We hire out handling robots to stamping shops by the month. They move often, are run by people who don't know them, and get driven into things. We need a four-axis robot arm on its own stand, to tend presses and stack parts.

1. Carry 8 kg, gripper included, out to 1,453 mm from the turning axis.
2. Blanks stay level everywhere. The tool turns about the vertical only, at least half a turn each way.
3. The tool face gets down to 450 mm above the floor at 1.1 m out, and up to 1,200 mm at 1.3 m out.
4. The arm swings at least 135° to either side. The main axes reach 120°/s, the tool 180°/s.
5. The arm must not sink when power fails.
6. A full-speed run into an end stop may spoil only small pieces that a fitter changes on site.
7. The position reference survives six months unplugged. If lost, it is restored on site without measuring instruments.
8. Our floors have M16 anchors on a 400 mm square. Our grippers fit ISO 9409-1-50-4-M6. The cabinet, bought separately, supplies 220 V three-phase and 24 V, 4 kW in all.
9. The gripper finds two 6 mm air lines at 6 bar, 24 V at 2 A and six signals on the arm, within a metre of the tool face.
10. No more than 230 kg with its stand, for our lifting gear.
11. Dry indoor shops; no washing down.
12. 300 a year, as a middle-priced machine: cost matters, but so does the hire life. The maker is a general machine builder, which can't pay for permanent metal moulds and doesn't cut gears.

## Design

**How long, and how high**

I start with the reach. The shoulder stands 165 mm ahead of the turning axis and the tool axis 88 mm ahead of the wrist. The elbow opens to 160°, so two links of 610 mm span 2 × 610 × sin 80° = 1,201 mm, and the sum is 1,454. Links of 600 would stop at 1,435.

Next comes the height. The shoulder lies 595 mm above the robot's foot. Bolted straight to the floor, the arm would need 1,251 mm from shoulder to wrist to serve the high die, and it has 1,201. So it gets a stand of 380 mm, which puts the shoulder at 975. Much taller would lose the low stack: with the upper arm at its limit of 85° forward, the tool face at 1.1 m out gets down to 387 mm, against 450 asked. I weld the stand from square tube and plate and keep it apart from the cast column. Another height then needs no new pattern.

**Keeping the blank level**

I can drive the wrist's tilt or link it. A small servo with its reducer weighs about 3 kg. At 1.2 m that costs the shoulder 35 N m, and the cabinet one more drive. I choose two parallelograms in series, joined by a triangular bell crank at the elbow. They hold the wrist level with the power off too.

The pins must stay away from dead centre. The rear pins lie 190 mm behind and 80 above their joints. As the shoulder goes from 40° back to 85° forward, that linkage stays 27° clear at both ends, with at least 94 mm of lever. The front pins lie 118 ahead and 118 above. With the forearm 20° above level, the controller's limit, they are 25° short of dead centre.

Short of a crash, the rods' worst load in the arm as modelled comes when the elbow drive pushes the forearm against the wrist's own stop. Its peak of 412 N m acts on a 100 mm lever, which gives 4.1 kN in the front rod. The rear rod sees up to 4.6 kN, on the 90 mm lever that is left when the shoulder lies on its forward stop, 2° past its range. A 20 × 2.5 steel tube, 610 between eyes, buckles at about 30 kN. The thinnest section, the stud's 11 mm neck, sees 48 MPa. The front rod pulls beside the crank's web, so the rib to that boss is 14 wide where the others are 9.

**What each joint must turn**

I estimate 28 kg for the upper arm, 17 for forearm, elbow drive and crank, and 13 for wrist and payload. At full reach the shoulder holds (28 × 0.30 + 17 × 0.72 + 13 × 1.20) × 9.81 = 355 N m. A 1.5 kW motor gives 4.8 × 121 = 581 N m before losses, and its reducer is rated at 412. I rate the axis at 400 N m, with a peak of 1,000. The margin is thin, and it settles several choices below.

The elbow holds (13 × 0.61 + 14 × 0.15) × 9.81 = 98 N m against 167. I could move its drive down to the turret and push the forearm with another rod. That would save the shoulder at least 49 N m but add a third linkage. The motor stays at the elbow.

The turret carries no weight moment about its axis, only inertia, about 50 kg m² at full reach, and some 16 more for its motor's rotor, felt through the reducer. At 400 N m it reaches 144°/s in 0.4 s. At the tool, an 8 kg load 500 mm square has 0.33 kg m². Bringing it to 225°/s in 0.1 s takes 13 N m, and what spins on the motor's side perhaps 30 more; the axis gives 60.

The maker doesn't cut gears, so all reducers are bought. The three main ones are cycloidal, because they share a shock among many pins. Their own angular contact bearings carry the links, so these joints need no further bearings. At the tool I take a strain wave unit of 1.4 kg. The smallest of the cycloidal units weighs 4.7, and the difference at the wrist would cost 39 of the shoulder's last 45 N m.

Each motor has a spring-applied brake. The shoulder's holds 12 × 121 = 1,450 N m and the elbow's 3.2 × 121 = 387, both well above the weight.

**Castings for 300 a year**

Permanent moulds are out, and 300 sets of welded links would take much labour and need stress relief. Sand casting suits the number. It asks for draft, and for machining on seats, faces and holes. Column, J1 plate, turret and upper arm are ductile iron. The upper arm is only 52 thick, because it lies between the forearm on one side and the crank on the other, so it is cored hollow with 7 mm walls and needs iron's stiffness. Forearm, crank and wrist are aluminium A356. An iron forearm of the same shape would weigh 2.6 times as much, and the shoulder can't spare that. Pins and shafts are turned from 42CrMo4, and the boxes are cut and folded sheet. In a dry shop these boxes need no gaskets.

**Crashes and lost positions**

At full speed the turning arm holds ½ × 50 × 2.51² = 158 J, and its motor's rotor some 50 more. Stops cast into the links would make a crash an expensive repair. So J1, J2 and J3 each land on a screwed-on piece of mild steel, which should bend or dent before its screws and pocket give way. Polyurethane buffers stand 2.5 mm proud and touch first. In normal trouble, J1's peak of 1,000 N m puts 8 kN on its dog at 124 mm.

Two lithium cells in the base keep the encoders counting. At the 0.2 mA that I allow, one cell of 2.4 Ah lasts 12,000 h. If the count is lost, a 6 mm pin goes through reamed holes across J1, J2 and J3 in turn, and two notches line up on J4.

**Leads, assembly and service**

The harness rises inside the column, is clamped at a hanger, and loops out of the open rear to the turret. A slip ring would cost more than ±150° needs. I allow 880 mm of sleeve against an estimated need of 810 at ±150°. The stops lie 10° further, and the need there must be worked out before the length is fixed. A conduit follows the upper arm, crosses the crank and branches at the forearm's root: to the elbow motor, to the wrist, and to a box where the gripper plugs in.

Assembly goes from the floor up: stand, column, J1 plate and reducer, turret, motors, upper arm, forearm, wrist, rods, and then the crank. The tool flange's dowel is pressed into its reducer while an anvil can still back the hub; later the force would go through the bearing. Last, the rods' right- and left-hand threads trim the flange level. The J1, J2 and J3 motors come off from outside. Their brakes go with them, so the arm must hang from the lifting gear before the shoulder's or the elbow's is unscrewed. Each main reducer has a fill plug behind it and a vent in front, so new grease passes through the gears.

**Against the brief**

- Reach: met, 1,454 mm. Payload: the static torques are within rating, but the shoulder's mean torque over a working cycle, accelerations included, has still to be worked out against its 400 N m; the J1 reducer's bearings also carry about 500 N m of tilt at rest and up to 1,500 in hard moves, to be checked against the bought unit's data, as must the hole patterns of all three main reducers.
- Level blanks and half a turn: met by the linkage and ±360°. How level depends on play in eight joints and bearings, to be tested.
- Heights: met, 387 mm at 1.1 m, and 1,200 mm at 1.3 m with the upper arm 47° forward.
- Swing and speed: met, ±150°; 144 and 148°/s on the main axes, 225°/s at the tool.
- Power failure: met on brake torque; the small drop before the brakes close is to be tested.
- Crash: to be tested on J1 to J3, above all the cast lugs that the shoulder's and elbow's blocks hit. What a crash puts through the main reducers' gears and bearings must first be calculated and compared with the makers' limits. Not met at the wrist, whose stop is part of its casting. It must become a screwed-on piece that gives way before wrist, forearm, crank and rods do. With the upper arm less than 27° forward, only the controller keeps the forearm from dead centre above, though its weight pulls it away. Beyond it the wrist could tip its load, so another such stop must catch the forearm just past 20° above level; there the elbow's 412 N m, on a lever of at most 70 mm, puts some 6 kN in the front rod. The rods' load in a crash has to be worked out, and from it the load at which each of these two stops yields, and its seat and screws. J4 has no stop, so a lost count could wind up the gripper's leads. Its notches meet once in every turn, so the instructions for resetting it begin with untwisting the leads.
- Position reference: 16 months per cell by calculation, to be tested; the zero pins need no instruments.
- Interfaces: anchors and tool face met. The face has the standard's threads, recess and pin hole, and its rim is turned to the standard's 63 mm. A rim of 74, nearly as wide as the reducer above it, would leave a gripper only the recess to centre on. J4's notch is cut in this rim. The motors' ratings add up to 4.15 kW, so they can't all run at full rating on 4 kW; the draw over a cycle is to be tested. The controller must be programmed to plan slower moves when all axes hurry, so that motors and 24 V supply stay within 4 kW.
- Gripper supply: met, about 0.6 m from the tool face.
- Mass: 198 kg estimated against 230, to be weighed. The model has no lifting points yet; a machine that moves often needs them.
- Dry shop: met; the boxes would not stand washing.
- Hire life: not shown. The lives of reducers, rod ends and flexing leads depend on a duty that the buyer has yet to name.
- Price: not costed; castings, drives and labour have to be priced before release. Repeatability was not asked for, and I have no figure yet.

The screwed-on stop at the wrist, the one that catches the forearm above level and the lifting points are not in the model that follows yet. All are due before its release.

design.py (build123d, millimetres) builds the pieces and their assembly, and ends with product, the parts list, where each made piece names the folder of its shop programs. Its other words: bodies: what moves as one, the first standing still; joins: how the copies of a body hold; joints: a tree, each at 0 in the pose drawn; loops: pins that close a linkage; couples: gears, screws, belts and cables; cables: drawn only; order: each copy with the way it comes from, and how far; show: about six seconds of the product at work; stands: false if it is held, hung or bolted down; mounted: what a wall, door or bench holds; yearly: how many are made in a year; spec: the ratings, loads, sizes and flows of such a product; drives: what moves each axis; tools: tool points with their payload; unit: two parts of one bought reducer or screw; tolerances: datums, sizes and fits that matter, by piece. Part 1 of 5:

FILE: design.py
"""Four-axis press-tending and palletizing robot: 8 kg payload, 1453 reach, on a welded pedestal.

Each link is drawn in its own frame: x forward, y to the robot's left, z up or along the link.
Heights of column and turret count from the mounting face on the pedestal.
"""

import math
from collections import namedtuple
from functools import cache

from build123d import *


# ---------------------------------------------------------------- skeleton
J2_X, J2_Z = 165, 595  # the shoulder axis
ARM_L = 610  # upper arm and forearm alike, and both tie rods
J4_X = 88  # the flange axis, ahead of the wrist pivot
REAR_PIN, FRONT_PIN = (-190, 80), (118, 118)  # the short sides of the two parallelograms; the rear rod and its post clear the arm from stop to stop
REAR_ROD_Y, FRONT_ROD_Y = -119, -103
TURN, LEAN, DROOP = 10, 30.5, 33.5
J1_RANGE, J2_RANGE, J3_INSIDE, J4_RANGE = (-150, 150), (-40, 85), (40, 160), (-360, 360)
PAYLOAD = 8
ZERO_LEAN, ZERO_INSIDE = 70, 120  # with J1 and J4 at 0, the pose in which the encoders are set: a pin goes through each of J1 to J3, and two notches line up on J4

# ---------------------------------------------------------------- shop standards
DRAFT = 1
LEAD_IN = 0.6  # chamfer at the mouth of each seat
PLAY, PILOT_PLAY = 0.04, 0.02  # comes off a slip-fit shaft, and off the pilot of a motor or a reducer
DRILL_POINT, JIG_DRILL_POINT = 140, 118
PITCH = {3: 0.5, 4: 0.7, 5: 0.8, 6: 1, 8: 1.25, 10: 1.5, 12: 1.75, 14: 2}
TAP_DRILL = {3: 2.5, 4: 3.3, 5: 4.2, 6: 5, 8: 6.8, 10: 8.5, 12: 10.2, 14: 12}
CLEAR = {3: 3.4, 4: 4.5, 5: 5.5, 6: 6.6, 8: 9, 10: 11, 12: 13.5, 14: 15.5}  # ISO 273, medium
CAP_HEAD = {3: (5.5, 2.5), 4: (7, 3), 5: (8.5, 4), 6: (10, 5), 8: (13, 6), 10: (16, 8), 12: (18, 10), 14: (21, 12)}  # ISO 4762: head, key
BUTTON_HEAD = {3: (5.7, 1.65, 2), 4: (7.6, 2.2, 2.5), 5: (9.5, 2.75, 3), 10: (17.5, 5.5, 6)}  # ISO 7380: head, height, key
CLAMP_HOLE = 6.8  # takes the screws that hold a casting on the mill
PLUG_D, PLUG_PITCH, PLUG_L, PLUG_PROUD = 10, 1, 8, 1  # DIN 906 M10 x 1
CORD, GROOVE_DEPTH, GROOVE_W = 2, 1.6, 2.7  # O-rings on pilots
SCREW_CORD, SCREW_RECESS, SCREW_RING = 1.5, 1.2, {10: 12, 12: 15, 14: 17}  # O-rings round the carrier screws: cord, depth of their recess, bore
SEAL_W = 7
ZERO_PIN, ZERO_GUIDE, ZERO_DEPTH, ZERO_NOTCH = 6, 20, 10, 4  # the zero pin, its reamed guide and its blind hole; the width of a zero notch
BUFFER = {"J1": (14, 12), "J2": (8, 12), "J3": (8, 10), "Wrist": (14, 12)}  # diameter, length
BUFFER_PROUD, BUFFER_GRIP = 2.5, 0.2  # sunk in the stops, which land on metal when a buffer is down by a quarter at most
SHEET, SHEET_R, CORNER_GAP = 2, 2, 0.5  # the boxes are for a dry shop: their corners aren't welded and their lids have no gasket
STRAP, STRAP_R = 4, 4  # the conduit bracket

UP, DOWN, LEFT, RIGHT, FRONT, REAR = (0, 0, 1), (0, 0, -1), (0, 1, 0), (0, -1, 0), (1, 0, 0), (-1, 0, 0)
ON_FLOOR = (Align.CENTER, Align.CENTER, Align.MIN)

# ---------------------------------------------------------------- bought drives
# The cycloidal reducers have the pilots of sizes 42N, 40E and 20E; hole patterns are estimates, to be checked against the sheets of the units that are bought
Servo = namedtuple("Servo", "frame pilot pilot_h circle screw shaft shaft_l key key_l flange_t body_l cap cap_l rotor stack bearing")
BIG_SERVO = Servo(130, 110, 5, 145, 8, 22, 58, 6, 32, 14, 160, 86, 41, 66, 70, (25, 52, 15))
ELBOW_SERVO = Servo(80, 70, 3, 90, 5, 19, 35, 6, 20, 10, 135, 76, 25, 40, 55, (20, 42, 12))
WRIST_SERVO = Servo(60, 50, 3, 70, 4, 14, 30, 5, 16, 8, 110, 56, 25, 30, 45, (15, 32, 9))
SHAFT_COLLAR = 8  # the input gear stops this far from a big motor's face
POWER_PLUG, SIGNAL_PLUG = (118, 34, 100), (181, 30, 82)  # behind the motor's face, diameter, stand-out
COUPLING_Z, COUPLING_PITCH = (20, 32), 1.5  # the thread that holds each of these plugs
LEAD_PLUG, ENCODER_PLUG, PLUG_GRIP = (22, 16, 9), (16, 12, 9), 0.06  # on J3 and J4; neither goes on the other's socket
MOTOR_SEAM = (0.6, 1)  # between a motor's shields and its ribbed body, and round its cover's end plate: depth, width
COVER_PLATE, COVER_FLUTE, COVER_SCREW = 3, (0.28, 3), 3  # the encoder's cover: its end plate, where its flutes lie and their width, its screws
SHAFT_THREAD = 12.5  # in the end of each motor's shaft

# z = 0 is the seat of the case's flange, the output looks toward +z
Cycloid = namedtuple("Cycloid", "flange flange_t circle screw pilot body back nose bore carrier hub face tail centres out_screw out_at post")
J1_GEAR = Cycloid(160, 15, 148, 6, 135, 135, 10, 36, 125, 106, 110, 46, -16, 27, 12, ((40, 0), (34, 23)), (37, 16, 48))
J2_GEAR = Cycloid(190, 12, 175, 8, 160, 160, 26, 20, 146, 128, 135, 28, -36, 32, 14, ((42.5, 0), (40.5, 28)), (41, 18, 56))
J3_GEAR = Cycloid(145, 14, 135, 6, 124, 118, 8, 44, 110, 94, 105, 54, -12, 25, 10, ((34, 0), (31, 21)), (32, 14, 40))
RING_SCREWS, RING_PINS, ECCENTRIC, PLANET_W, MAIN_BEARING_W, LIP_W, OUT_THREAD = 16, 40, 1, 7, 9, 6, 23
BIG_SEAL, ELBOW_SEAL, J4_SEAL, CRANK_SEAL, WRIST_SEAL = (35, 52), (30, 47), (25, 40), (30, 52), (25, 35)  # DIN 3760: shaft, bore

# ---------------------------------------------------------------- pedestal
PEDESTAL_H = 380
TUBE_W, TUBE_WALL, TUBE_R = 250, 8, 20
TOP_PLATE, TOP_T, LAND_W = 15, 14, 82  # as cut; the two lands for the column's pads, which are faced after welding
FLOOR_W, FLOOR_T, ANCHOR_SQUARE, ANCHOR_HOLE, PEDESTAL_VENT = 460, 12, 400, 18, 180
GUSSET_L, GUSSET_H, GUSSET_TOE = 90, 110, 15
TUBE_L = PEDESTAL_H - TOP_T - FLOOR_T

# ---------------------------------------------------------------- column and J1 plate
FOOT_W, FOOT_T, FOOT_R, FOOT_PAD, FOOT_RELIEF, FOOT_SQUARE = 350, 18, 25, 78, 2, 296
COLUMN_W, COLUMN_WALL, COLUMN_REAR = 212, 12, -95
THROAT_X, THROAT_Z, LIP_Z, THROAT_R = 27, (70, 262), (52, 280), 55  # the C in each side wall
HEAD_W, HEAD_R, HEAD_Z, COLUMN_H, HEAD_PAD, HEAD_RELIEF, HEAD_SQUARE = 285, 22, 314, 334, 54, 3, 236
HEAD_WINDOW = (35, 90, 140)  # middle, length, width
EDGE_R, ROOT_R, COVE_R, SPOT = 3, 5, 14, 1.5
DOWEL_D, DOWEL_L, DOWEL_AT, FOOT_DOWEL_AT = 8, 20, (100, 130), (110, 155)  # in the head and in the foot
DOWEL_SLIP = 0.03  # in the piece that is lowered onto a pair of dowels
PLATE_Z, J1_SEAT_Z, PLATE_PARTING, PLATE_RIM, PLATE_HUB = 359, 360, 346, 14, 86
J1_STOP_Y, J1_STOP_W, J1_STOP_H, J1_STOP_PITCH = -124, 23, 30, 27
J1_FLANK = 20  # the dog lands flat on the block's flank this many degrees short of half a turn
STOP_DOWEL, STOP_DOWEL_IN = (10, 40), 15  # takes the blow on the block
HANGER_X, HANGER_Z, HANGER_W, HANGER_T, HANGER_EYE = -31, 200, 70, 12, 42  # a split clamp for the harness
HANGER_CAP_H, HANGER_CAP_PITCH = 28, 56
HARNESS_BUSH, BUSH_FLANGE = (35, 43), (50, 4)  # slit rubber, free: bore and waist; diameter and width of each flange

# ---------------------------------------------------------------- turret
DISC_R, DISC_Z, DISC_PARTING, DISC_TOP, DISC_WALL, DISC_HUB = 135, 398, 434, 444, 12, 70
PAD_Y, SIDE_PAD_X, SIDE_PAD_W, DOG_PAD_W = 137, -16, 48, 68
STOOL_R, EAR_R = 66, 11  # the round seat of each big motor, and the ears for its screws
STOOL_FRONT, STOOL_RELIEF = 62, 4  # J1's seat ends where the face mill still passes the upright; from there the casting lies lower
J1_FACE_Z, J1_MOTOR_Z = J1_SEAT_Z + J1_GEAR.face, 480
WELL_D, J1_WELL_Z, J2_WELL_Y, THROUGH_D = 104, 432, 10, 44  # the room in front of each big motor
J2_SEAT_Y, RING_Y, NECK_Y, PAD_FROM_Y, J2_MOTOR_Y = -48, -28, -16, 5, 32
RING_R, NECK_R, J2_ROOM_D, J2_ROOM_Y = 98, 80, 136, -4
J2_FLANK, J2_OVERRUN = 14, 2  # a lug lands flat on the block's flank, so many degrees past each end of the range
LUG_R, LUG_W, LUG_ANGLES = 112, 22, (J2_RANGE[0] - J2_OVERRUN - J2_FLANK, J2_RANGE[1] + J2_OVERRUN + J2_FLANK)
J2_PLUG_Y, PLUG_BOSS_D, PLUG_BOSS_R = -10, 20, 88  # the upper plug stands in a boss on the neck
POST_X, POST_Z, POST_Y, POST_FOOT, POST_HOLES = J2_X + REAR_PIN[0], 466, -95, (76, 52, 12), (58, 34)
VENT_ANGLE, VENT_Z, VENT_RIB, VENT_WELL_R, VENT_WELL_D = 110, 415, 22, 42, 14  # the way out for J1's old grease
# The stops' screws are of class 12.9. J1's peak torque puts 8 kN on the dog. In a crash at full speed (160 J) its neck bends from about 30 kN, and it is then renewed; slot and screws bear 45 kN.
DOG_W, DOG_T, DOG_Z, DOG_LEG, DOG_REACH, DOG_BOLT_Z = 36, 16, (370, 438), 20, 110, (409, 429)
J1_ZERO_AT, J2_ZERO_R = (DOG_W / 2 + 10, 112), 105.5  # J1's pin passes beside the dog
DOG_Y, DOG_BOSS_X, DOG_BOSS_Y = PAD_Y - 8, (-11, J1_ZERO_AT[0] + 8), 102  # the floor of the dog's slot, and the boss behind it
HARNESS_D, BUNDLE_D, CONDUIT_D, THIN_CONDUIT_D, SIGNAL_CABLE_D = 36, 29, 30, 14, 14  # the sleeve, and the leads that lie in it

# ---------------------------------------------------------------- upper arm
ARM_IN_Y, ARM_OUT_Y, ARM_WALL, ARM_BEVEL = -70, -122, 7, 19
SHOULDER_R, ELBOW_R, SHANK_W, SHANK_BLEND = 88, 68, (146, 94), 90
HUB_FACE_R = J2_GEAR.flange / 2 + 3  # the inner side is faced this far round the shoulder, in one set-up with its seat
CORE_HOLE_D, CORE_HOLE_Z, HOLLOW_Z = 52, (185, 315, 445), (150, 520)
J2_FACE_Y = J2_SEAT_Y - J2_GEAR.face
J3_SEAT_Y = -24
J3_FACE_Y = J3_SEAT_Y - J3_GEAR.face
SKIRT_Y, SKIRT_D, SKIRT_FLOOR_Y = -50, 122, -70
ELBOW_LUG_R, ELBOW_LUG_Y, ELBOW_LUG_W = (74, 86), (-95, -39), 32
# J2's peak torque puts 10 kN on the block. In a crash at full speed (110 J) the lug dents its flank from about 40 kN; pocket and screws bear 80 kN.
J2_STOP_W, J2_STOP_Z, J2_STOP_H, J2_STOP_R = 42, (100, 141), 40, 4.5
J2_STOP_SUNK, J2_STOP_SCREWS, J2_BUFFER_R = 10, ((-10, 129), (10, 129)), 106
J2_VENT_Z, J3_VENT_ANGLE, J3_VENT_R, J3_VENT_Y, J3_VENT_WELL_D = 44, 115, 31, -89, 12  # the ways out for the old grease of J2 and J3
ARM_CLIP_X, ARM_CLIP_Z = 10, (120, 428)

# ---------------------------------------------------------------- forearm
ROOT_RADIUS, CROWN = 74, ((-55, 45), (-55, 77), (46, 77), (84, 36))  # the flat-topped root
BEAM_Y, RIDGE_Y, SHOULDER_Y, RIDGE_FALL = 31, 10, (-14, 14), 1.5
BEAM_X, BEAM_H, BEAM_FLAT = (40, ARM_L), (47, 28), (34, 19)  # half heights at the root and at the tip
POCKET_X, POCKET_H, POCKET_DEPTH = ((102, 244), (258, 402), (416, 560)), (23, 11), (39, 39, 30)
TIP_R, TIP_Y = 29, 35
J3_MOTOR_Y, J3_ROOM_D, J3_ROOM_Y = 40, 104, 8
FOREARM_CLIP_X, FOREARM_CLIP_Y = (125, 310), -8
LAST_CLIP_X, LAST_CLIP_Y = 485, 22  # on the left bevel: clip and conduit pass beside the wrist motor when the forearm points down
CROWN_RECESSES, CROWN_RECESS_DEPTH = (((48, 37), (77, 37), (48, 68)), ((-49, 48), (-6, 48), (-6, 71), (-49, 71))), 6
ELBOW_CLIP_X, ELBOW_CLIP_Z, CLIP_LAND = (11, 32), 52, 10  # two clips hold the thick conduit's end, on a land that joins the motor's pad
# J3's peak torque puts 5 kN on the block, whose foot bears on the walls of a pocket; two M8 of class 12.9 hold it down.
# In a crash at full speed (20 J) the lug dents its flank from about 40 kN; pocket and screws bear 50 kN.
J3_OVERRUN = 2  # a lug lands flat on the block's flank, so many degrees past each end of the range
J3_STOP_ANGLE, J3_FLANK = sum(J3_INSIDE) / 2 - 90, 90 - (J3_INSIDE[1] - J3_INSIDE[0]) / 2 - J3_OVERRUN
J3_STOP_R, J3_STOP_W, J3_STOP_H, J3_STOP_PITCH = (73.5, 92), 54, 27, 17
J3_FOOT, J3_FOOT_R, J3_STOP_SUNK, J3_STOP_GAP = (18, 40), 4.5, 20, 2  # the foot stands on the pocket's floor, the head clear of the cast skin
J3_STOP_PAD = ((50, -20), (50, -44), (98, -44), (132, -20))  # fills the beam's lower bevel beside the pocket
J3_BUFFER_R, J3_BUFFER_Y, J3_ZERO_R, ZERO_EAR_R = 79, -45, 80, 9

# ---------------------------------------------------------------- bell crank, pins and rods
CRANK_Y, CRANK_WEB, CRANK_RIB, CRANK_BORDER = -144, 9, (9, 22), 17
FRONT_RIB_W, FRONT_RIB_Y = 14, -126  # the front rod pulls beside the web, so the rib to its boss is wider and rises toward the rod
HUB_R, HUB_Y, CRANK_SHOULDER_Y = 33, (-124, -172), -132
CRANK_LAND, CRANK_LAND_D, CRANK_SPIGOT_L = 4, 40, 6  # the shoulder between the two cups, and the cap's spigot
BOSS_R, REAR_BOSS_L, FRONT_BOSS_L = 18, 30, 38
PIN_D, PIN_COLLAR, PIN_CAP = 18, (22, 4.5), (28, 3)
EYE_BORE, EYE_BALL, EYE_BALL_W, EYE_D, EYE_W, EYE_L, EYE_THREAD, EYE_NECK, EYE_HEX = 14, 25.4, 19, 34, 13.5, 57, 25, 20, 22  # ISO 12240-4 K, M14
PIN_STAND = EYE_BALL_W / 2 + PIN_COLLAR[1]  # from a rod's plane to the face of its boss
ROD_D, ROD_WALL, NUT_H = 20, 2.5, 7
STUD_THREAD, STUD_NECK, STUD_COLLAR, STUD_SPIGOT, STUD_IN = 27, 4, 10, 15, 19
ROD_TUBE_FROM = EYE_L - STUD_IN + STUD_THREAD + STUD_NECK + STUD_COLLAR
Taper = namedtuple("Taper", "bore outer width cone_w cup_w roller rollers angle")  # ISO 355
CRANK_BEARING, WRIST_BEARING = Taper(25, 47, 15, 15, 11.5, 5.2, 19, 16), Taper(15, 35, 11.75, 11, 10, 4.7, 14, 13)
SHIM_T, CAP_T, END_WASHER, SHAFT_HEAD = 0.25, 4, (31, 5), (36, 4)
SPACER_L = CRANK_LAND - SHIM_T
CONE_PRESS, CUP_PRESS, DOWEL_PRESS = 0.02, 0.03, 0.02  # n5 on the shafts, P7 in aluminium
CRANK_CAP_CIRCLE, WRIST_CAP_CIRCLE = 56, 44
# The crank's bearings stand back to back, with their load centres 30 apart. The end screw clamps cones, spacer and shim to the shaft's shoulder.
CUP_Y = (CRANK_SHOULDER_Y - CRANK_BEARING.width, CRANK_SHOULDER_Y - CRANK_BEARING.width - CRANK_LAND)
CRANK_BEARING_Y = CUP_Y[1] - CRANK_BEARING.width

# ---------------------------------------------------------------- wrist
TUB_X, TUB_Y, TUB_R, TUB_WALL, TUB_Z, RIM_Z = (33, J4_X + 56), 57, 28, 11, -15, 21
# The rear wall rises as a buttress, which stops the forearm's back 3 degrees before that would meet the J4 motor. J3's peak torque puts 8 kN on it and 4 kN of pull on the front rod.
DROOP_RANGE, DROOP_STOP = (-20, 92), 98  # the forearm below level: what the controller allows, and where metal meets metal
BUTTRESS_X, BUTTRESS_Y, BUTTRESS_Z, WRIST_BUFFER_R = 55, 15, 58, 50
SWEEP_R, SWEEP_Y = 92, 44  # the front wall falls from the ear to the rim on this arc
EAR_GUSSET_W, EAR_GUSSET_OUT, EAR_GUSSET_Z = 16, 20, 32  # under the rod's boss: its width, how far it reaches out from the wall, and its toe
CHEEK_R, CHEEK_Y, WRIST_SEAL_Y, WRIST_SHOULDER_Y, WRIST_SHAFT_D = 27, (38, 71), 40, 52, 20
ADAPTER_D, ADAPTER_SPIGOT, ADAPTER_CIRCLE, J4_SEAT_Z, J4_MOTOR_Z = 108, 82, 95, -27, 2
Wave = namedtuple("Wave", "flange flange_t circle pilot pilot_h body body_l output output_l out_circle pitch hub")
J4_GEAR = Wave(100, 10, 89, 72, 5, 77, 36, 56, 41, 46, 63.5, J4_SEAL[0])  # z = 0 on the adapter, the output looks toward +z
FLANGE_D, FLANGE_T, FLANGE_REGISTER = 63, 14, 2
# Eight screws of class 12.9, set to 9 N m with thread lock, hold 200 N m by friction against J4's peak of 137. A hardened dowel clocks the flange and bears 350 N m.
FLANGE_SCREW, FLANGE_THREAD, FLANGE_DOWEL, FLANGE_DOWEL_IN = 5, 12, (5, 16), 8
TOOL_CIRCLE, TOOL_RECESS, TOOL_RECESS_H, TOOL_PIN = 50, 31.5, 6, 6  # ISO 9409-1-50-4-M6
FLANGE_Z = J4_SEAT_Z - J4_GEAR.output_l + FLANGE_REGISTER - FLANGE_T

# ---------------------------------------------------------------- boxes and brackets
BASE_BOX, BASE_BOX_X, BASE_PORT_Z = (118, 150, 62), -101, 32
BASE_POSTS = (94, 126)
ELBOW_BOX, ELBOW_LID_H, ELBOW_BOX_AT, ELBOW_POSTS, ELBOW_PORT_Z = (105, 82, 74), 28, (150, 7), (80, 57), 40
ELBOW_BOX_HOLES = (64, 36)
Coupler = namedtuple("Coupler", "flange holes screw window body hood_h")  # heavy-duty connectors, EN 175301-801
BASE_COUPLER = Coupler((113, 43), (103, 32), 4, (86, 35), (94, 43), 60)  # size 16 B
ELBOW_COUPLER = Coupler((81, 30), (70, 17.5), 3, (57, 24), (60, 30), 20)  # size 10 A
COUPLER_H, COUPLER_FLANGE_T, PEG_D, PEG_L, PEG_Z = 27, 4, 4, 2, 5
AIR_D, AIR_X, ELBOW_AIR_X, SOCKET_D, SOCKET_X, SOCKET_Z = 12, (9, 34), (2, 26), 20, -26, 25
AIR_Z = 48  # the tubes and a finger pass over the column's lip
ELBOW_PORT_ROWS, TOOL_SOCKET_X = (24, 55), 14  # the gripper plugs in under the elbow box
AIR_GLAND_Y = (-45, 45)  # where the air lines leave the base box
Gland = namedtuple("Gland", "d thread_l flats height hex_top neck seal cable nut_flats nut_h")  # EN 62444
HARNESS_GLAND, TUBE_GLAND, GLAND_RING = Gland(40, 15, 53, 46, 11, 46.3, 39.4, 32, 50, 9.5), Gland(16, 8, 19, 23, 5.5, 16.1, 13.2, 10, 22, 5), 1
EARTH_AT, LUG_RING, LUG_T, LUG_REACH, LUG_BARREL, LUG_SLEEVE = (-40, -45), (6.4, 12), 0.8, 11, (4, 4.8), (4.9, 10.5)  # M6 ring terminal
TOOTHED_WASHER, SPRING_WASHER = {4: (4.3, 8, 0.5), 6: (6.4, 11, 0.7)}, (6.1, 11.8, 1.6)  # DIN 6798 A and DIN 127 B, drawn flat; the teeth bite through the coat
BOARD, BOARD_AT, BOARD_HOLES, BOARD_POST = (64, 44, 1.6), (5, 42), (56, 36), 8
CELL_D, CELL_L, CELL_AT = 14.5, 50, ((5, -21), (5, -54))
CELL_SOCKETS, ENCODER_SOCKET, SOCKET_H = ((-14, -14), (2, -14)), (0, 14), 7  # JST XH on the board
SIDE_BRACKET_Z, SIDE_SCREW_Z, SIDE_SHELF_Z, SIDE_REACH, TIE_PITCH = (399, 471), 407, 426, 38, 28
TAIL_X, TAIL_W, TAIL_T, TAIL_HEAD = (-192, -100), 42, 5, (22, 70)
TAIL_TIE_X, TAIL_NOTCH = (-180, -158), 3  # the ties sit in notches
TIE_W, TIE_T = 4.8, 1.2
CLIP_T, CLIP_LINER, CLIP_FOOT = 1, 1.8, 8.5  # DIN 3016


# ---------------------------------------------------------------- planes, patterns and holes
def level(z):
    return Plane.XY.offset(z)


def side(y):
    """x and z as they are; it looks to the right, toward -y."""
    return Plane.XZ.offset(-y)


def facing(point, out):
    """A place whose z looks along out."""
    ahead = Vector(LEFT if abs(out[0]) > 0.95 else FRONT)
    return Location(Plane(point, ahead - Vector(out) * ahead.dot(Vector(out)), out))


def polar(r, degrees):
    return r * math.cos(math.radians(degrees)), r * math.sin(math.radians(degrees))


def ring(d, count, start=0):
    return [polar(d / 2, start + 360 * k / count) for k in range(count)]


def corners(a, b=None):
    return [(i * a / 2, j * (b or a) / 2) for i, j in ((1, 1), (-1, 1), (-1, -1), (1, -1))]


def on_level(points, z, centre=(0, 0)):
    return [(centre[0] + u, centre[1] + v, z) for u, v in points]


def on_side(points, y, centre=(0, 0)):
    return [(centre[0] + u, y, centre[1] + v) for u, v in points]


def between(x, xs, values):
    return values[0] + (values[1] - values[0]) * (x - xs[0]) / (xs[1] - xs[0])


def flank(angle, width, up):
    """How far aside the near side of a lug lies at that height, when the lug stands at that angle."""
    return (up * math.sin(math.radians(angle)) - width / 2) / math.cos(math.radians(angle))


def on_flank(angle, width, r):
    """Aside and up: the point of that side which lies r out along the lug."""
    (up, aside), (inward, lift) = polar(r, angle), polar(width / 2, angle)
    return aside - inward, up + lift


def nearest(shapes, *points):
    return [shapes.sort_by_distance(p)[0] for p in points]


def lying(edges, axis, at):
    """The edges that lie wholly in the plane across that axis."""
    k = "xyz".index(axis)
    return edges.filter_by(lambda e: all(abs(tuple(e @ t)[k] - at) < 0.01 for t in (0, 0.3, 0.5, 1)))


def half_section(*points):
    """(radius, z) corners of a round piece."""
    with BuildSketch(Plane.XZ) as section:
        Polygon(*points, align=None)
    return section.sketch


def sleeve(bore, outer, z0, z1):
    return half_section((bore / 2, z0), (outer / 2, z0), (outer / 2, z1), (bore / 2, z1))


def carrier_holes(gear):
    """Two groups of three, between the planets."""
    (x, _), (u, v) = gear.out_at
    return [(s * a, b) for s in (1, -1) for a, b in ((u, v), (x, 0), (u, -v))]


# kind: drill (through), blind, tap (blind), tap through, plug, ream (blind), sink (flat floor), seat (flat floor, lead-in)
Holes = namedtuple("Holes", "kind d depth out at")


def drilled_depth(holes):
    return holes.depth + (3 * PITCH[holes.d] if holes.kind == "tap" else 1.5)


def cut(*groups):
    """Takes groups of holes out of the part that is being built."""
    for holes in groups:
        r, deep = holes.d / 2, -holes.depth
        wall = [(r, 0), (r, deep), (0, deep)]
        if holes.kind in ("tap", "ream"):
            core, floor = (TAP_DRILL[holes.d] if holes.kind == "tap" else holes.d - 0.2) / 2, -drilled_depth(holes)
            wall = [(r, 0), (r, deep), (core, deep), (core, floor), (0, floor - core / math.tan(math.radians(DRILL_POINT / 2)))]
        if holes.kind == "blind":
            wall[-1] = (0, deep - r / math.tan(math.radians(JIG_DRILL_POINT / 2)))
        above = LEAD_IN * (holes.kind == "plug")  # a port's countersink runs out through the cast skin
        if holes.kind in ("seat", "ream", "plug"):
            wall = [(r + LEAD_IN + above, above), (r, -LEAD_IN), *wall[1:]]
        with BuildPart(mode=Mode.PRIVATE) as tool:
            revolve(half_section((0, above), *wall), Axis.Z)
        with Locations(*[facing(p, holes.out) for p in holes.at]):
            add(tool.part, mode=Mode.SUBTRACT)


def screw_recesses(gear, out, at):
    """Each carrier screw passes its own O-ring, in the floor of the carrier's seat."""
    return Holes("sink", SCREW_RING[gear.out_screw] + 2 * SCREW_CORD, SCREW_RECESS, out, at)


def buffer_hole(axis, out, at):
    d, length = BUFFER[axis]
    return Holes("blind", d, length - BUFFER_PROUD, out, [at])


def heads(holes, lift=0):
    """Where the screws of these holes bear."""
    return [facing(p, holes.out) * Pos(0, 0, lift) for p in holes.at]


# ---------------------------------------------------------------- pedestal
PEDESTAL_TAPS = Holes("tap through", 14, TOP_T, UP, on_level(corners(FOOT_SQUARE), TOP_T))
FOOT_DOWELS = [FOOT_DOWEL_AT, (-FOOT_DOWEL_AT[0], -FOOT_DOWEL_AT[1])]
PEDESTAL_DOWELS = Holes("ream", DOWEL_D - DOWEL_PRESS, DOWEL_D, UP, on_level(FOOT_DOWELS, TOP_T))
PEDESTAL_DRAINS = Holes("drill", CLAMP_HOLE, TOP_PLATE, UP, on_level(corners(FOOT_SQUARE, 140), TOP_PLATE))


@cache
def make_floor_plate():
    with BuildPart() as plate:
        with BuildSketch():
            RectangleRounded(FLOOR_W, FLOOR_W, FOOT_R)
            Circle(PEDESTAL_VENT / 2, mode=Mode.SUBTRACT)
            with Locations(*corners(ANCHOR_SQUARE)):
                Circle(ANCHOR_HOLE / 2, mode=Mode.SUBTRACT)  # M16 floor anchors
        extrude(amount=FLOOR_T)
    return plate.part


@cache
def make_pedestal_tube():
    with BuildPart() as tube:
        with BuildSketch():
            RectangleRounded(TUBE_W, TUBE_W, TUBE_R)
            RectangleRounded(TUBE_W - 2 * TUBE_WALL, TUBE_W - 2 * TUBE_WALL, TUBE_R - TUBE_WALL, mode=Mode.SUBTRACT)
        extrude(amount=TUBE_L)
    return tube.part


@cache
def make_gusset():
    with BuildPart() as gusset:
        with BuildSketch():  # the cut corner clears the tube's weld
            Polygon((GUSSET_TOE, 0), (GUSSET_L, 0), (GUSSET_L, GUSSET_TOE), (GUSSET_TOE, GUSSET_H), (0, GUSSET_H), (0, GUSSET_TOE), align=None)
        extrude(amount=FLOOR_T)
    return gusset.part


@cache
def make_pedestal_top():
    with BuildPart() as plate:
        with BuildSketch():
            RectangleRounded(FOOT_W, FOOT_W, FOOT_R)
            Circle(PEDESTAL_VENT / 2, mode=Mode.SUBTRACT)
        extrude(amount=TOP_PLATE)
        with Locations((0, 0, TOP_T)), GridLocations(0, FOOT_W, 1, 2):
            Box(FOOT_W, 2 * LAND_W, TOP_PLATE - TOP_T, align=ON_FLOOR, mode=Mode.SUBTRACT)
        cut(PEDESTAL_TAPS, PEDESTAL_DOWELS, PEDESTAL_DRAINS)
    return plate.part


# ---------------------------------------------------------------- column
DOWELS = [DOWEL_AT, (-DOWEL_AT[0], -DOWEL_AT[1])]
FOOT_BOLTS = Holes("drill", CLEAR[14], FOOT_T, UP, on_level(corners(FOOT_SQUARE), FOOT_T))
FOOT_DRAINS = Holes("drill", CLAMP_HOLE, FOOT_T - FOOT_RELIEF, DOWN, on_level(corners(60, 110), FOOT_RELIEF, (HEAD_WINDOW[0], 0)))
COLUMN_DOWELS = Holes("ream", DOWEL_D + DOWEL_SLIP, DOWEL_L - PEDESTAL_DOWELS.depth + 0.5, DOWN, on_level(FOOT_DOWELS, 0))
HEAD_TAPS = Holes("tap through", 12, COLUMN_H - HEAD_Z, UP, on_level(corners(HEAD_SQUARE), COLUMN_H))
HEAD_DOWELS = Holes("ream", DOWEL_D - DOWEL_PRESS, DOWEL_L / 2, UP, on_level(DOWELS, COLUMN_H))
HANGER_SINKS = Holes("sink", 11, 5, UP, on_level([(HANGER_X, -18), (HANGER_X, 18)], COLUMN_H - HEAD_RELIEF))
HANGER_BOLTS = Holes("drill", CLEAR[6], COLUMN_H - HEAD_RELIEF - HEAD_Z, UP, HANGER_SINKS.at)
FRONT_TAPS = Holes("tap through", 5, COLUMN_WALL, FRONT, [(COLUMN_W / 2, y, 295 - 30 * k) for y in (-30, 30) for k in range(4)])
BOX_TAPS = Holes("tap through", 4, FOOT_T - FOOT_RELIEF, DOWN, on_level(corners(*BASE_POSTS), FOOT_RELIEF, (BASE_BOX_X, 0)))
CELL_TAPS = Holes("tap through", 5, FOOT_T - FOOT_RELIEF, DOWN, [(BASE_BOX_X + x, y + CELL_D / 2 + CLIP_FOOT, FOOT_RELIEF) for x, y in CELL_AT])
EARTH_TAP = Holes("tap through", 6, FOOT_T - FOOT_RELIEF, DOWN, on_level([EARTH_AT], FOOT_RELIEF, (BASE_BOX_X, 0)))


def corner_pads(width, radius, pad):
    with BuildSketch() as pads:
        RectangleRounded(width, width, radius)
        Rectangle(width - 2 * pad, 2 * width, mode=Mode.SUBTRACT)
        Rectangle(2 * width, width - 2 * pad, mode=Mode.SUBTRACT)
    return pads.sketch


@cache
def column_casting():
    half, inner = COLUMN_W / 2, COLUMN_W / 2 - COLUMN_WALL
    with BuildPart() as column:
        with BuildSketch(side(0)) as wall:
            lips, throat = [(COLUMN_REAR, z) for z in LIP_Z], [(THROAT_X, z) for z in THROAT_Z]
            Polygon((COLUMN_REAR, FOOT_T), (half, FOOT_T), (half, HEAD_Z), (COLUMN_REAR, HEAD_Z), lips[1], throat[1], throat[0], lips[0], align=None)
            fillet(nearest(wall.vertices(), *throat), THROAT_R)
            fillet(nearest(wall.vertices(), *lips), 2 * ROOT_R)
        extrude(amount=half, both=True)
        fillet(column.edges().filter_by(Axis.Z).group_by(Axis.X)[-1], 8)
        with BuildSketch(level(FOOT_T)):
            with Locations((inner - COLUMN_W, 0)):
                RectangleRounded(2 * COLUMN_W, 2 * inner, 8)
        extrude(amount=HEAD_Z - FOOT_T, mode=Mode.SUBTRACT)
        rims = [e for e in column.edges() if (e @ 0.5).X <= THROAT_X + 0.01 and FOOT_T + 1 < (e @ 0.5).Z < HEAD_Z - 1 and abs((e @ 0).Y - (e @ 1).Y) < 0.01]
        fillet(rims, EDGE_R)
        with BuildSketch(level(FOOT_T)):
            RectangleRounded(FOOT_W, FOOT_W, FOOT_R)
        extrude(amount=FOOT_RELIEF - FOOT_T, taper=DRAFT)
        with BuildSketch(level(HEAD_Z)):
            RectangleRounded(HEAD_W, HEAD_W, HEAD_R)
        extrude(amount=COLUMN_H - HEAD_RELIEF - HEAD_Z, taper=DRAFT)
        plates = [column.faces().filter_by(Plane.XY).filter_by_position(Axis.Z, z - 0.01, z + 0.01)[0] for z in (FOOT_T, HEAD_Z)]
        rims, roots = [e for f in plates for e in f.outer_wire().edges()], [e for f in plates for e in f.inner_wires()[0].edges()]
        fillet(rims + roots, EDGE_R)
        extrude(level(FOOT_RELIEF) * corner_pads(FOOT_W - 1, FOOT_R - 0.5, FOOT_PAD), amount=FOOT_RELIEF, dir=DOWN)
        extrude(level(COLUMN_H - HEAD_RELIEF) * corner_pads(HEAD_W - 1, HEAD_R - 0.5, HEAD_PAD), amount=HEAD_RELIEF, dir=UP)
        with BuildSketch(level(COLUMN_H)):
            with Locations((HEAD_WINDOW[0], 0)):
                RectangleRounded(*HEAD_WINDOW[1:], 15)
        extrude(amount=HEAD_Z - COLUMN_H, taper=2 * DRAFT, mode=Mode.SUBTRACT)
    return column.part


@cache
def make_column():
    with BuildPart() as column:
        add(column_casting())
        cut(FOOT_BOLTS, FOOT_DRAINS, COLUMN_DOWELS, HEAD_TAPS, HEAD_DOWELS, HANGER_SINKS, HANGER_BOLTS, FRONT_TAPS, BOX_TAPS, CELL_TAPS, EARTH_TAP)
    return column.part


HANGER_TAPS = Holes("tap", 6, 16, LEFT, [(y, HEAD_Z - HANGER_Z, HANGER_T / 2) for _, y, _ in HANGER_SINKS.at])
HANGER_CAP_TAPS = Holes("tap", 6, 16, RIGHT, [(s * HANGER_CAP_PITCH / 2, 0, HANGER_T / 2) for s in (-1, 1)])
HANGER_CAP_BOLTS = Holes("drill", CLEAR[6], HANGER_CAP_H, RIGHT, [(x, -HANGER_CAP_H, z) for x, _, z in HANGER_CAP_TAPS.at])


@cache
def make_cable_hanger():
    with BuildPart() as hanger:
        with BuildSketch():
            Rectangle(HANGER_W, HEAD_Z - HANGER_Z, align=(Align.CENTER, Align.MIN))
            Circle(HANGER_EYE / 2, mode=Mode.SUBTRACT)
        extrude(amount=HANGER_T)
        cut(HANGER_TAPS, HANGER_CAP_TAPS)
    return hanger.part


@cache
def make_hanger_cap():
    """Drawn up to the hanger, it squeezes the bush's wall from 4 to 3 round the harness and its sleeve."""
    with BuildPart() as cap:
        with BuildSketch():
            Rectangle(HANGER_W, HANGER_CAP_H, align=(Align.CENTER, Align.MAX))
            Circle(HANGER_EYE / 2, mode=Mode.SUBTRACT)
        extrude(amount=HANGER_T)
        cut(HANGER_CAP_BOLTS)
    return cap.part


# ---------------------------------------------------------------- J1 plate and stop
PLATE_SPOTS = Holes("sink", 20, SPOT, UP, on_level(corners(HEAD_SQUARE), PLATE_Z))
PLATE_BOLTS = Holes("drill", CLEAR[12], PLATE_Z - COLUMN_H, UP, PLATE_SPOTS.at)
PLATE_DOWELS = Holes("ream", DOWEL_D + DOWEL_SLIP, DOWEL_L / 2 + 1, DOWN, on_level(DOWELS, COLUMN_H))
J1_CASE_SEAT = Holes("seat", J1_GEAR.pilot, J1_GEAR.back + 1, UP, [(0, 0, J1_SEAT_Z)])
J1_ROOM = Holes("sink", J1_GEAR.carrier + 10, 1 - J1_GEAR.tail, UP, J1_CASE_SEAT.at)
J1_RING_TAPS = Holes("tap", J1_GEAR.screw, 12, UP, on_level(ring(J1_GEAR.circle, RING_SCREWS), J1_SEAT_Z))
J1_STOP_TAPS = Holes("tap", 8, 15, UP, on_level([(s * J1_STOP_PITCH / 2, 0) for s in (-1, 1)], J1_SEAT_Z, (0, J1_STOP_Y)))
J1_STOP_DOWEL = Holes("ream", STOP_DOWEL[0] - DOWEL_PRESS, STOP_DOWEL_IN, UP, [(0, J1_STOP_Y, J1_SEAT_Z)])
J1_STOP_HALF = [flank(J1_FLANK, DOG_W, s * J1_STOP_W / 2 - J1_STOP_Y) for s in (-1, 1)]  # the block's half length, inside and outside
PLATE_ZERO = Holes("seat", ZERO_PIN, PLATE_Z - PLATE_PARTING + 1, UP, on_level([J1_ZERO_AT], PLATE_Z))
J1_PLUGS = Holes("plug", PLUG_D, J1_SEAT_Z - J1_ROOM.depth - COLUMN_H - 1, DOWN, on_level([(22, -38), (22, 38)], COLUMN_H + 1))


@cache
def j1_plate_casting():
    with BuildPart() as plate:
        with BuildSketch(level(PLATE_PARTING)) as outline:
            RectangleRounded(HEAD_W, HEAD_W, HEAD_R)
        extrude(amount=PLATE_Z - PLATE_PARTING, taper=DRAFT)
        extrude(outline.sketch, amount=COLUMN_H - PLATE_PARTING, taper=DRAFT)
        fillet(plate.edges().group_by(Axis.Z)[-1], EDGE_R)
        with BuildSketch(level(PLATE_Z)):
            Circle(J1_GEAR.flange / 2 + 1)
            with Locations((0, J1_STOP_Y)):
                Rectangle(2 * math.ceil(J1_STOP_HALF[1]), J1_STOP_W)
        extrude(amount=J1_SEAT_Z - PLATE_Z)
        with BuildSketch(level(COLUMN_H)) as pockets:  # front, left and rear; the stop's side stays solid
            with Locations(*[Rot(0, 0, a) * Pos((PLATE_HUB + HEAD_W / 2 - PLATE_RIM) / 2, 0) for a in (0, 90, 180)]):
                RectangleRounded(HEAD_W / 2 - PLATE_RIM - PLATE_HUB, HEAD_W - 2 * HEAD_PAD - 10, 10)
        extrude(amount=PLATE_PARTING - COLUMN_H - 1, taper=3 * DRAFT, mode=Mode.SUBTRACT)
        fillet(lying(plate.edges(), "z", PLATE_PARTING - 1), EDGE_R)
        with Locations((0, 0, COLUMN_H)):
            Cylinder(PLATE_HUB - 16, 1, align=ON_FLOOR, mode=Mode.SUBTRACT)
    return plate.part


@cache
def make_j1_plate():
    with BuildPart() as plate:
        add(j1_plate_casting())
        cut(PLATE_SPOTS, PLATE_BOLTS, PLATE_DOWELS, J1_CASE_SEAT, J1_ROOM, J1_RING_TAPS, J1_STOP_TAPS, J1_STOP_DOWEL, PLATE_ZERO, J1_PLUGS)
    return plate.part


J1_STOP_SINKS = Holes("sink", 14, 12, UP, [(x, 0, J1_STOP_H) for x, _, _ in J1_STOP_TAPS.at])
J1_STOP_BOLTS = Holes("drill", CLEAR[8], J1_STOP_H, UP, J1_STOP_SINKS.at)
J1_STOP_BORE = Holes("seat", STOP_DOWEL[0] + DOWEL_PRESS, J1_STOP_H, UP, [(0, 0, J1_STOP_H)])


@cache
def make_j1_stop_block():
    (inner, outer), half = J1_STOP_HALF, J1_STOP_W / 2
    with BuildPart() as block:
        with BuildSketch():
            Polygon((-outer, -half), (outer, -half), (inner, half), (-inner, half), align=None)
        extrude(amount=J1_STOP_H)
        cut(J1_STOP_SINKS, J1_STOP_BOLTS, J1_STOP_BORE)
    return block.part


DOG_BOLTS = Holes("drill", CLEAR[10], DOG_T, LEFT, [(0, DOG_Y + DOG_T, z) for z in DOG_BOLT_Z])
DOG_BUFFERS = [buffer_hole("J1", out, (out[0] * DOG_W / 2, -J1_STOP_Y, DOG_Z[0] + DOG_LEG / 2)) for out in (FRONT, REAR)]


@cache
def make_j1_stop_dog():
    knee, back = (DOG_Y, DOG_Z[0] + DOG_LEG), DOG_Y + DOG_T
    with BuildPart() as dog:
        with BuildSketch(Plane.YZ) as outline:
            Polygon((DOG_REACH, DOG_Z[0]), (back, DOG_Z[0]), (back, DOG_Z[1]), (DOG_Y, DOG_Z[1]), knee, (DOG_REACH, knee[1]), align=None)
            fillet(nearest(outline.vertices(), knee, (back, DOG_Z[0])), 7.5)
        extrude(amount=DOG_W / 2, both=True)
        cut(DOG_BOLTS, *DOG_BUFFERS)
    return dog.part


# ---------------------------------------------------------------- turret
J2_AT = (J2_X, J2_Z)
J1_CARRIER_SEAT = Holes("seat", J1_GEAR.hub, J1_FACE_Z - DISC_Z, DOWN, [(0, 0, DISC_Z)])
J1_MOTOR_SEAT = Holes("seat", BIG_SERVO.pilot, BIG_SERVO.pilot_h + 1, UP, [(0, 0, J1_MOTOR_Z)])
J1_WELL = Holes("sink", WELL_D, J1_MOTOR_Z - J1_WELL_Z, UP, J1_MOTOR_SEAT.at)
J1_SEAL_SEAT = Holes("seat", BIG_SEAL[1], SEAL_W + 0.5, UP, [(0, 0, J1_WELL_Z)])
J1_THROUGH = Holes("sink", THROUGH_D, J1_WELL_Z - J1_FACE_Z, UP, J1_SEAL_SEAT.at)
J1_OUT_BOLTS = Holes("drill", CLEAR[J1_GEAR.out_screw], J1_WELL_Z - J1_FACE_Z, UP, on_level(carrier_holes(J1_GEAR), J1_WELL_Z))
J1_OUT_RECESSES = screw_recesses(J1_GEAR, DOWN, on_level(carrier_holes(J1_GEAR), J1_FACE_Z))
J1_VENT = Holes("plug", PLUG_D, DISC_WALL, (*polar(1, VENT_ANGLE), 0), on_level([polar(DISC_R, VENT_ANGLE)], VENT_Z))
J1_VENT_WAY = J1_VENT._replace(kind="drill", d=PLUG_D - PLUG_PITCH, depth=DISC_R - VENT_WELL_R - 5)
J1_VENT_WELL = Holes("sink", VENT_WELL_D, VENT_Z + 6 - J1_FACE_Z, DOWN, on_level([polar(VENT_WELL_R, VENT_ANGLE)], J1_FACE_Z))  # over a planet
J1_MOTOR_TAPS = Holes("tap", BIG_SERVO.screw, 18, UP, on_level(ring(BIG_SERVO.circle, 4, 45), J1_MOTOR_Z))
POST_TAPS = Holes("tap", 6, 15, UP, on_level(corners(*POST_HOLES), POST_Z, (POST_X, POST_Y)))
TAIL_TAPS = Holes("tap through", 5, DISC_WALL, UP, [(TAIL_X[1] - TAIL_HEAD[0] / 2, s * 26, DISC_TOP) for s in (-1, 1)])
DISC_DRAINS = Holes("drill", CLAMP_HOLE, DISC_WALL, UP, on_level([polar(100, a) for a in (65, 125, 215)], DISC_TOP))
J2_CASE_SEAT = Holes("seat", J2_GEAR.pilot, J2_GEAR.back + 1, RIGHT, [(J2_X, J2_SEAT_Y, J2_Z)])
J2_RING_TAPS = Holes("tap", J2_GEAR.screw, 15, RIGHT, on_side(ring(J2_GEAR.circle, RING_SCREWS), J2_SEAT_Y, J2_AT))
J2_MOTOR_SEAT = Holes("seat", BIG_SERVO.pilot, BIG_SERVO.pilot_h + 1, LEFT, [(J2_X, J2_MOTOR_Y, J2_Z)])
J2_WELL = Holes("sink", WELL_D, J2_MOTOR_Y - J2_WELL_Y, LEFT, J2_MOTOR_SEAT.at)
J2_SEAL_SEAT = Holes("seat", BIG_SEAL[1], SEAL_W + 0.5, LEFT, [(J2_X, J2_WELL_Y, J2_Z)])
J2_THROUGH = Holes("sink", THROUGH_D, J2_WELL_Y - J2_ROOM_Y, LEFT, J2_SEAL_SEAT.at)
J2_MOTOR_TAPS = Holes("tap", BIG_SERVO.screw, 18, LEFT, on_side(ring(BIG_SERVO.circle, 4, 45), J2_MOTOR_Y, J2_AT))
J2_PLUGS = [Holes("plug", PLUG_D, r - J2_ROOM_D / 2 + 2, (u, 0, v), on_side([(r * u, r * v)], J2_PLUG_Y, J2_AT)) for r, (u, v) in ((PLUG_BOSS_R, polar(1, 90)), (NECK_R, polar(1, -30)))]
SIDE_TAPS = Holes("tap through", 5, PAD_Y - DISC_R + DISC_WALL + 6, RIGHT, on_side([(-12, 0), (12, 0)], -PAD_Y, (SIDE_PAD_X, SIDE_SCREW_Z)))
DOG_TAPS = Holes("tap", 10, 16, LEFT, [(0, DOG_Y, z) for z in DOG_BOLT_Z])
DOG_SLOT_W = DOG_W + 2 * PLAY

J1_ZERO_GUIDE = Holes("ream", ZERO_PIN, ZERO_GUIDE, DOWN, on_level([J1_ZERO_AT], DISC_Z))
J1_ZERO_WAY = Holes("blind", CLAMP_HOLE, DISC_TOP - DISC_Z - ZERO_GUIDE, UP, on_level([J1_ZERO_AT], DISC_TOP))
J2_ZERO_GUIDE = Holes("seat", ZERO_PIN, RING_Y - EDGE_R + 1 - J2_SEAT_Y, RIGHT, on_side([polar(J2_ZERO_R, 90 - LUG_ANGLES[1])], J2_SEAT_Y, J2_AT))  # in the front lug


def motor_stool():
    with BuildSketch(mode=Mode.PRIVATE) as stool:
        Circle(STOOL_R)
        for angle in (45, -45):
            SlotCenterToCenter(BIG_SERVO.circle, 2 * EAR_R, rotation=angle)
        fillet(stool.vertices().filter_by(lambda v: abs(math.hypot(v.X, v.Y) - STOOL_R) < 0.01 and abs(v.Y) > 1), ROOT_R)
    return stool.sketch


@cache
def turret_casting():
    rear, inner = J2_X - RING_R, DISC_R - DISC_WALL
    with BuildPart() as turret:
        with BuildSketch(level(DISC_PARTING)) as disc:
            Circle(DISC_R)
        extrude(amount=DISC_TOP - DISC_PARTING, taper=DRAFT)
        extrude(disc.sketch, amount=DISC_Z - DISC_PARTING, taper=DRAFT)
        fillet(turret.edges().group_by(Axis.Z)[-1], ROOT_R)
        with BuildSketch(Plane.XZ) as pocket:  # hollow from below
            Polygon((DISC_HUB, DISC_Z), (inner, DISC_Z), (inner - 1, DISC_TOP - DISC_WALL), (DISC_HUB + 1, DISC_TOP - DISC_WALL), align=None)
            fillet(pocket.vertices().group_by(Axis.Y)[-1], 8)
        revolve(axis=Axis.Z, mode=Mode.SUBTRACT)
        with BuildSketch(level(DISC_TOP - DISC_WALL)):  # the rib that carries the grease vent
            with PolarLocations((DISC_HUB + inner) / 2, 1, VENT_ANGLE):
                Rectangle(inner - DISC_HUB + DISC_WALL, VENT_RIB)
        extrude(amount=VENT_Z - VENT_RIB / 2 - DISC_TOP + DISC_WALL, taper=2 * DRAFT)
        fillet(turret.edges(Select.NEW), EDGE_R)
        with BuildSketch(level(DISC_Z)):  # pads for the conduit bracket and the stop dog
            with Locations((SIDE_PAD_X, 6 - PAD_Y)):
                Rectangle(SIDE_PAD_W + 2, 12)
            with Locations((0, PAD_Y - 6)):
                Rectangle(DOG_PAD_W, 12)
        extrude(amount=DISC_TOP - DISC_Z - ROOT_R)
        with BuildSketch(level(DISC_Z)) as boss:  # for the dog's screws and the zero pin
            with Locations((sum(DOG_BOSS_X) / 2, DOG_BOSS_Y)):
                RectangleRounded(DOG_BOSS_X[1] - DOG_BOSS_X[0], DOG_Y - DOG_BOSS_Y, EDGE_R, align=(Align.CENTER, Align.MIN))
        extrude(amount=DISC_TOP - DISC_WALL - DISC_Z + 1, taper=-DRAFT)
        extrude(level(DISC_TOP) * motor_stool(), amount=J1_MOTOR_Z - DISC_TOP, taper=DRAFT)
        fillet(turret.edges(Select.LAST).group_by(Axis.Z)[0], EDGE_R)
        with BuildSketch(level(DISC_TOP)):  # the stool of the turret's motor runs into the upright
            with Locations((rear - 6, J2_SEAT_Y / 2)):
                RectangleRounded(24, 16 - J2_SEAT_Y, ROOT_R)
        extrude(amount=J1_MOTOR_Z - DISC_TOP, taper=DRAFT)
        with BuildSketch(side(0)) as relief:  # under the front edge of the motor's flange
            low, toe = J1_MOTOR_Z - STOOL_RELIEF, STOOL_FRONT + 1
            Polygon((STOOL_FRONT, J1_MOTOR_Z), (toe, low), (J2_X, low), (J2_X, J1_MOTOR_Z), align=None)
            fillet(nearest(relief.vertices(), (toe, low)), EDGE_R)
        extrude(amount=STOOL_R, both=True, mode=Mode.SUBTRACT)
        with BuildSketch(level(DISC_TOP - ROOT_R)):  # two stools for the rod post
            with Locations((POST_X - POST_HOLES[0] / 2, POST_Y), (POST_X + POST_HOLES[0] / 2, POST_Y)):
                RectangleRounded(POST_FOOT[0] - POST_HOLES[0] + 1, POST_FOOT[1] + 1, 7)
        extrude(amount=POST_Z - DISC_TOP + ROOT_R, taper=DRAFT)
        with BuildPart() as upright:
            with BuildSketch(side(PAD_FROM_Y - 1)) as outline:
                knee = (J2_X + 20, J2_Z - NECK_R - 16)
                Polygon((rear + 1, DISC_TOP - 4), (DISC_R - 12, DISC_TOP - 4), knee, (J2_X + 38, J2_Z - 62), J2_AT, (rear + 20, J2_Z), (rear + 1, J2_Z - 30), align=None)
                fillet(nearest(outline.vertices(), knee), 40)
            extrude(amount=PAD_FROM_Y - J2_SEAT_Y - 4)
            fillet(upright.faces().filter_by(Plane.XZ).edges().filter_by(lambda e: DISC_TOP < (e @ 0.5).Z < J2_Z - 20), ROOT_R)
        with BuildPart():  # the upright flares into the disc
            with BuildSketch(Plane.YZ.offset(rear + 6)) as flare:
                right, left = J2_SEAT_Y + 4, PAD_FROM_Y - 2
                toes = [(right - COVE_R - 1, DISC_TOP - 1), (right, DISC_TOP - 1), (left, DISC_TOP - 1), (left + COVE_R + 1, DISC_TOP - 1)]
                Polygon((toes[0][0], DISC_TOP - 2), (toes[3][0], DISC_TOP - 2), toes[3], toes[2], (left, DISC_TOP + COVE_R), (right, DISC_TOP + COVE_R), toes[1], toes[0], align=None)
                fillet(nearest(flare.vertices(), *toes[1:3]), COVE_R)
            extrude(amount=DISC_R - rear)
            with Locations((0, 0, DISC_TOP - 2)):
                Cone(DISC_R - 4, DISC_R - 12, COVE_R + 2, align=ON_FLOOR, mode=Mode.INTERSECT)
        with BuildPart() as rib:  # from the ring down to the disc's lower edge
            with BuildSketch(side(RING_Y + 6)):
                Polygon((inner + 2, DISC_Z + 2), (DISC_R - 5, DISC_Z + 2), (J2_X + 58, J2_Z - 72), (J2_X, J2_Z - 72), (inner + 2, DISC_TOP), align=None)
            extrude(amount=14)
            fillet(rib.edges().sort_by(SortBy.LENGTH)[-2:], ROOT_R)
        with BuildPart() as gusset:  # under the shoulder motor
            with BuildSketch(Plane.YZ.offset(100)):
                Polygon((0, DISC_TOP - 2), (68, DISC_TOP - 2), (0, DISC_TOP + 62), align=None)
            extrude(amount=12)
            fillet(gusset.edges().sort_by(SortBy.LENGTH)[-2:], ROOT_R)
        with BuildPart() as ledge:
            with Locations((rear + 16, J2_SEAT_Y - 12, DISC_TOP - 2)):
                Box(44, 40, 16, align=ON_FLOOR)
            fillet(ledge.edges().filter_by(lambda e: (e @ 0.5).Z > DISC_TOP), ROOT_R)
        with BuildSketch(Plane.XY.offset(J2_Z)) as barrel:
            with Locations((J2_X, 0)):
                Polygon((0, J2_SEAT_Y), (RING_R, J2_SEAT_Y), (RING_R, RING_Y), (NECK_R, NECK_Y), (NECK_R, PAD_FROM_Y), (0, PAD_FROM_Y), align=None)
            fillet(nearest(barrel.vertices(), (J2_X + RING_R, RING_Y), (J2_X + NECK_R, NECK_Y), (J2_X + NECK_R, PAD_FROM_Y)), EDGE_R)
        revolve(axis=Axis((J2_X, 0, J2_Z), LEFT))
        with BuildSketch(side(J2_MOTOR_Y)):
            with Locations(J2_AT):
                add(motor_stool())
        extrude(amount=J2_MOTOR_Y - PAD_FROM_Y + EDGE_R + 1)
        with Locations((J2_X, J2_PLUG_Y, J2_Z + PLUG_BOSS_R)):
            Cone(PLUG_BOSS_D / 2 + 1, PLUG_BOSS_D / 2, PLUG_BOSS_R - NECK_R + EDGE_R, align=(Align.CENTER, Align.CENTER, Align.MAX))
        with BuildSketch(side(RING_Y - EDGE_R + 1)):  # the lugs that stop the upper arm
            with Locations(*[Pos(*J2_AT) * Rot(0, 0, -a) * Pos(0, RING_R) for a in LUG_ANGLES]):
                RectangleRounded(LUG_W, 2 * (LUG_R - RING_R), EDGE_R)
        extrude(amount=RING_Y - EDGE_R + 1 - J2_SEAT_Y)
        with BuildPart(mode=Mode.SUBTRACT) as room:  # behind the shoulder reducer
            with BuildSketch(side(J2_ROOM_Y)):
                with Locations(J2_AT):
                    Circle(J2_ROOM_D / 2)
            extrude(amount=J2_ROOM_Y - J2_SEAT_Y + 4)
            fillet(room.edges().filter_by(GeomType.CIRCLE).sort_by(Axis.Y)[-1], EDGE_R)
    return turret.part


@cache
def make_turret():
    with BuildPart() as turret:
        add(turret_casting())
        cut(J1_CARRIER_SEAT, J1_MOTOR_SEAT, J1_WELL, J1_SEAL_SEAT, J1_THROUGH, J1_OUT_BOLTS, J1_OUT_RECESSES, J1_VENT_WELL, J1_VENT_WAY, J1_VENT, J1_MOTOR_TAPS, POST_TAPS, TAIL_TAPS, DISC_DRAINS)
        cut(J2_CASE_SEAT, J2_RING_TAPS, J2_MOTOR_SEAT, J2_WELL, J2_SEAL_SEAT, J2_THROUGH, J2_MOTOR_TAPS, *J2_PLUGS, J2_ZERO_GUIDE, SIDE_TAPS)
        with Locations((0, DOG_Y, DISC_Z)):  # the dog's slot
            Box(DOG_SLOT_W, DOG_T, DISC_TOP - DISC_Z, align=(Align.CENTER, Align.MIN, Align.MIN), mode=Mode.SUBTRACT)
        cut(DOG_TAPS, J1_ZERO_GUIDE, J1_ZERO_WAY)
    return turret.part


# ---------------------------------------------------------------- rod post: origin in the middle of its sole
POST_H = J2_Z + REAR_PIN[1] - POST_Z
POST_BOSS_Y = REAR_ROD_Y + PIN_STAND - POST_Y
POST_WEB_Y = POST_BOSS_Y + REAR_BOSS_L / 2
POST_BORE = Holes("seat", PIN_D, REAR_BOSS_L, RIGHT, [(0, POST_BOSS_Y, POST_H)])
LAND_X, LAND_Y, LAND_Z, LAND_CUTTER = POST_HOLES[0] / 2 - 6, POST_HOLES[1] / 2 - 5.5, POST_FOOT[2] - 2, 14  # milled flats under the screw heads
POST_BOLTS = Holes("drill", CLEAR[6], LAND_Z, UP, on_level(corners(*POST_HOLES), LAND_Z))
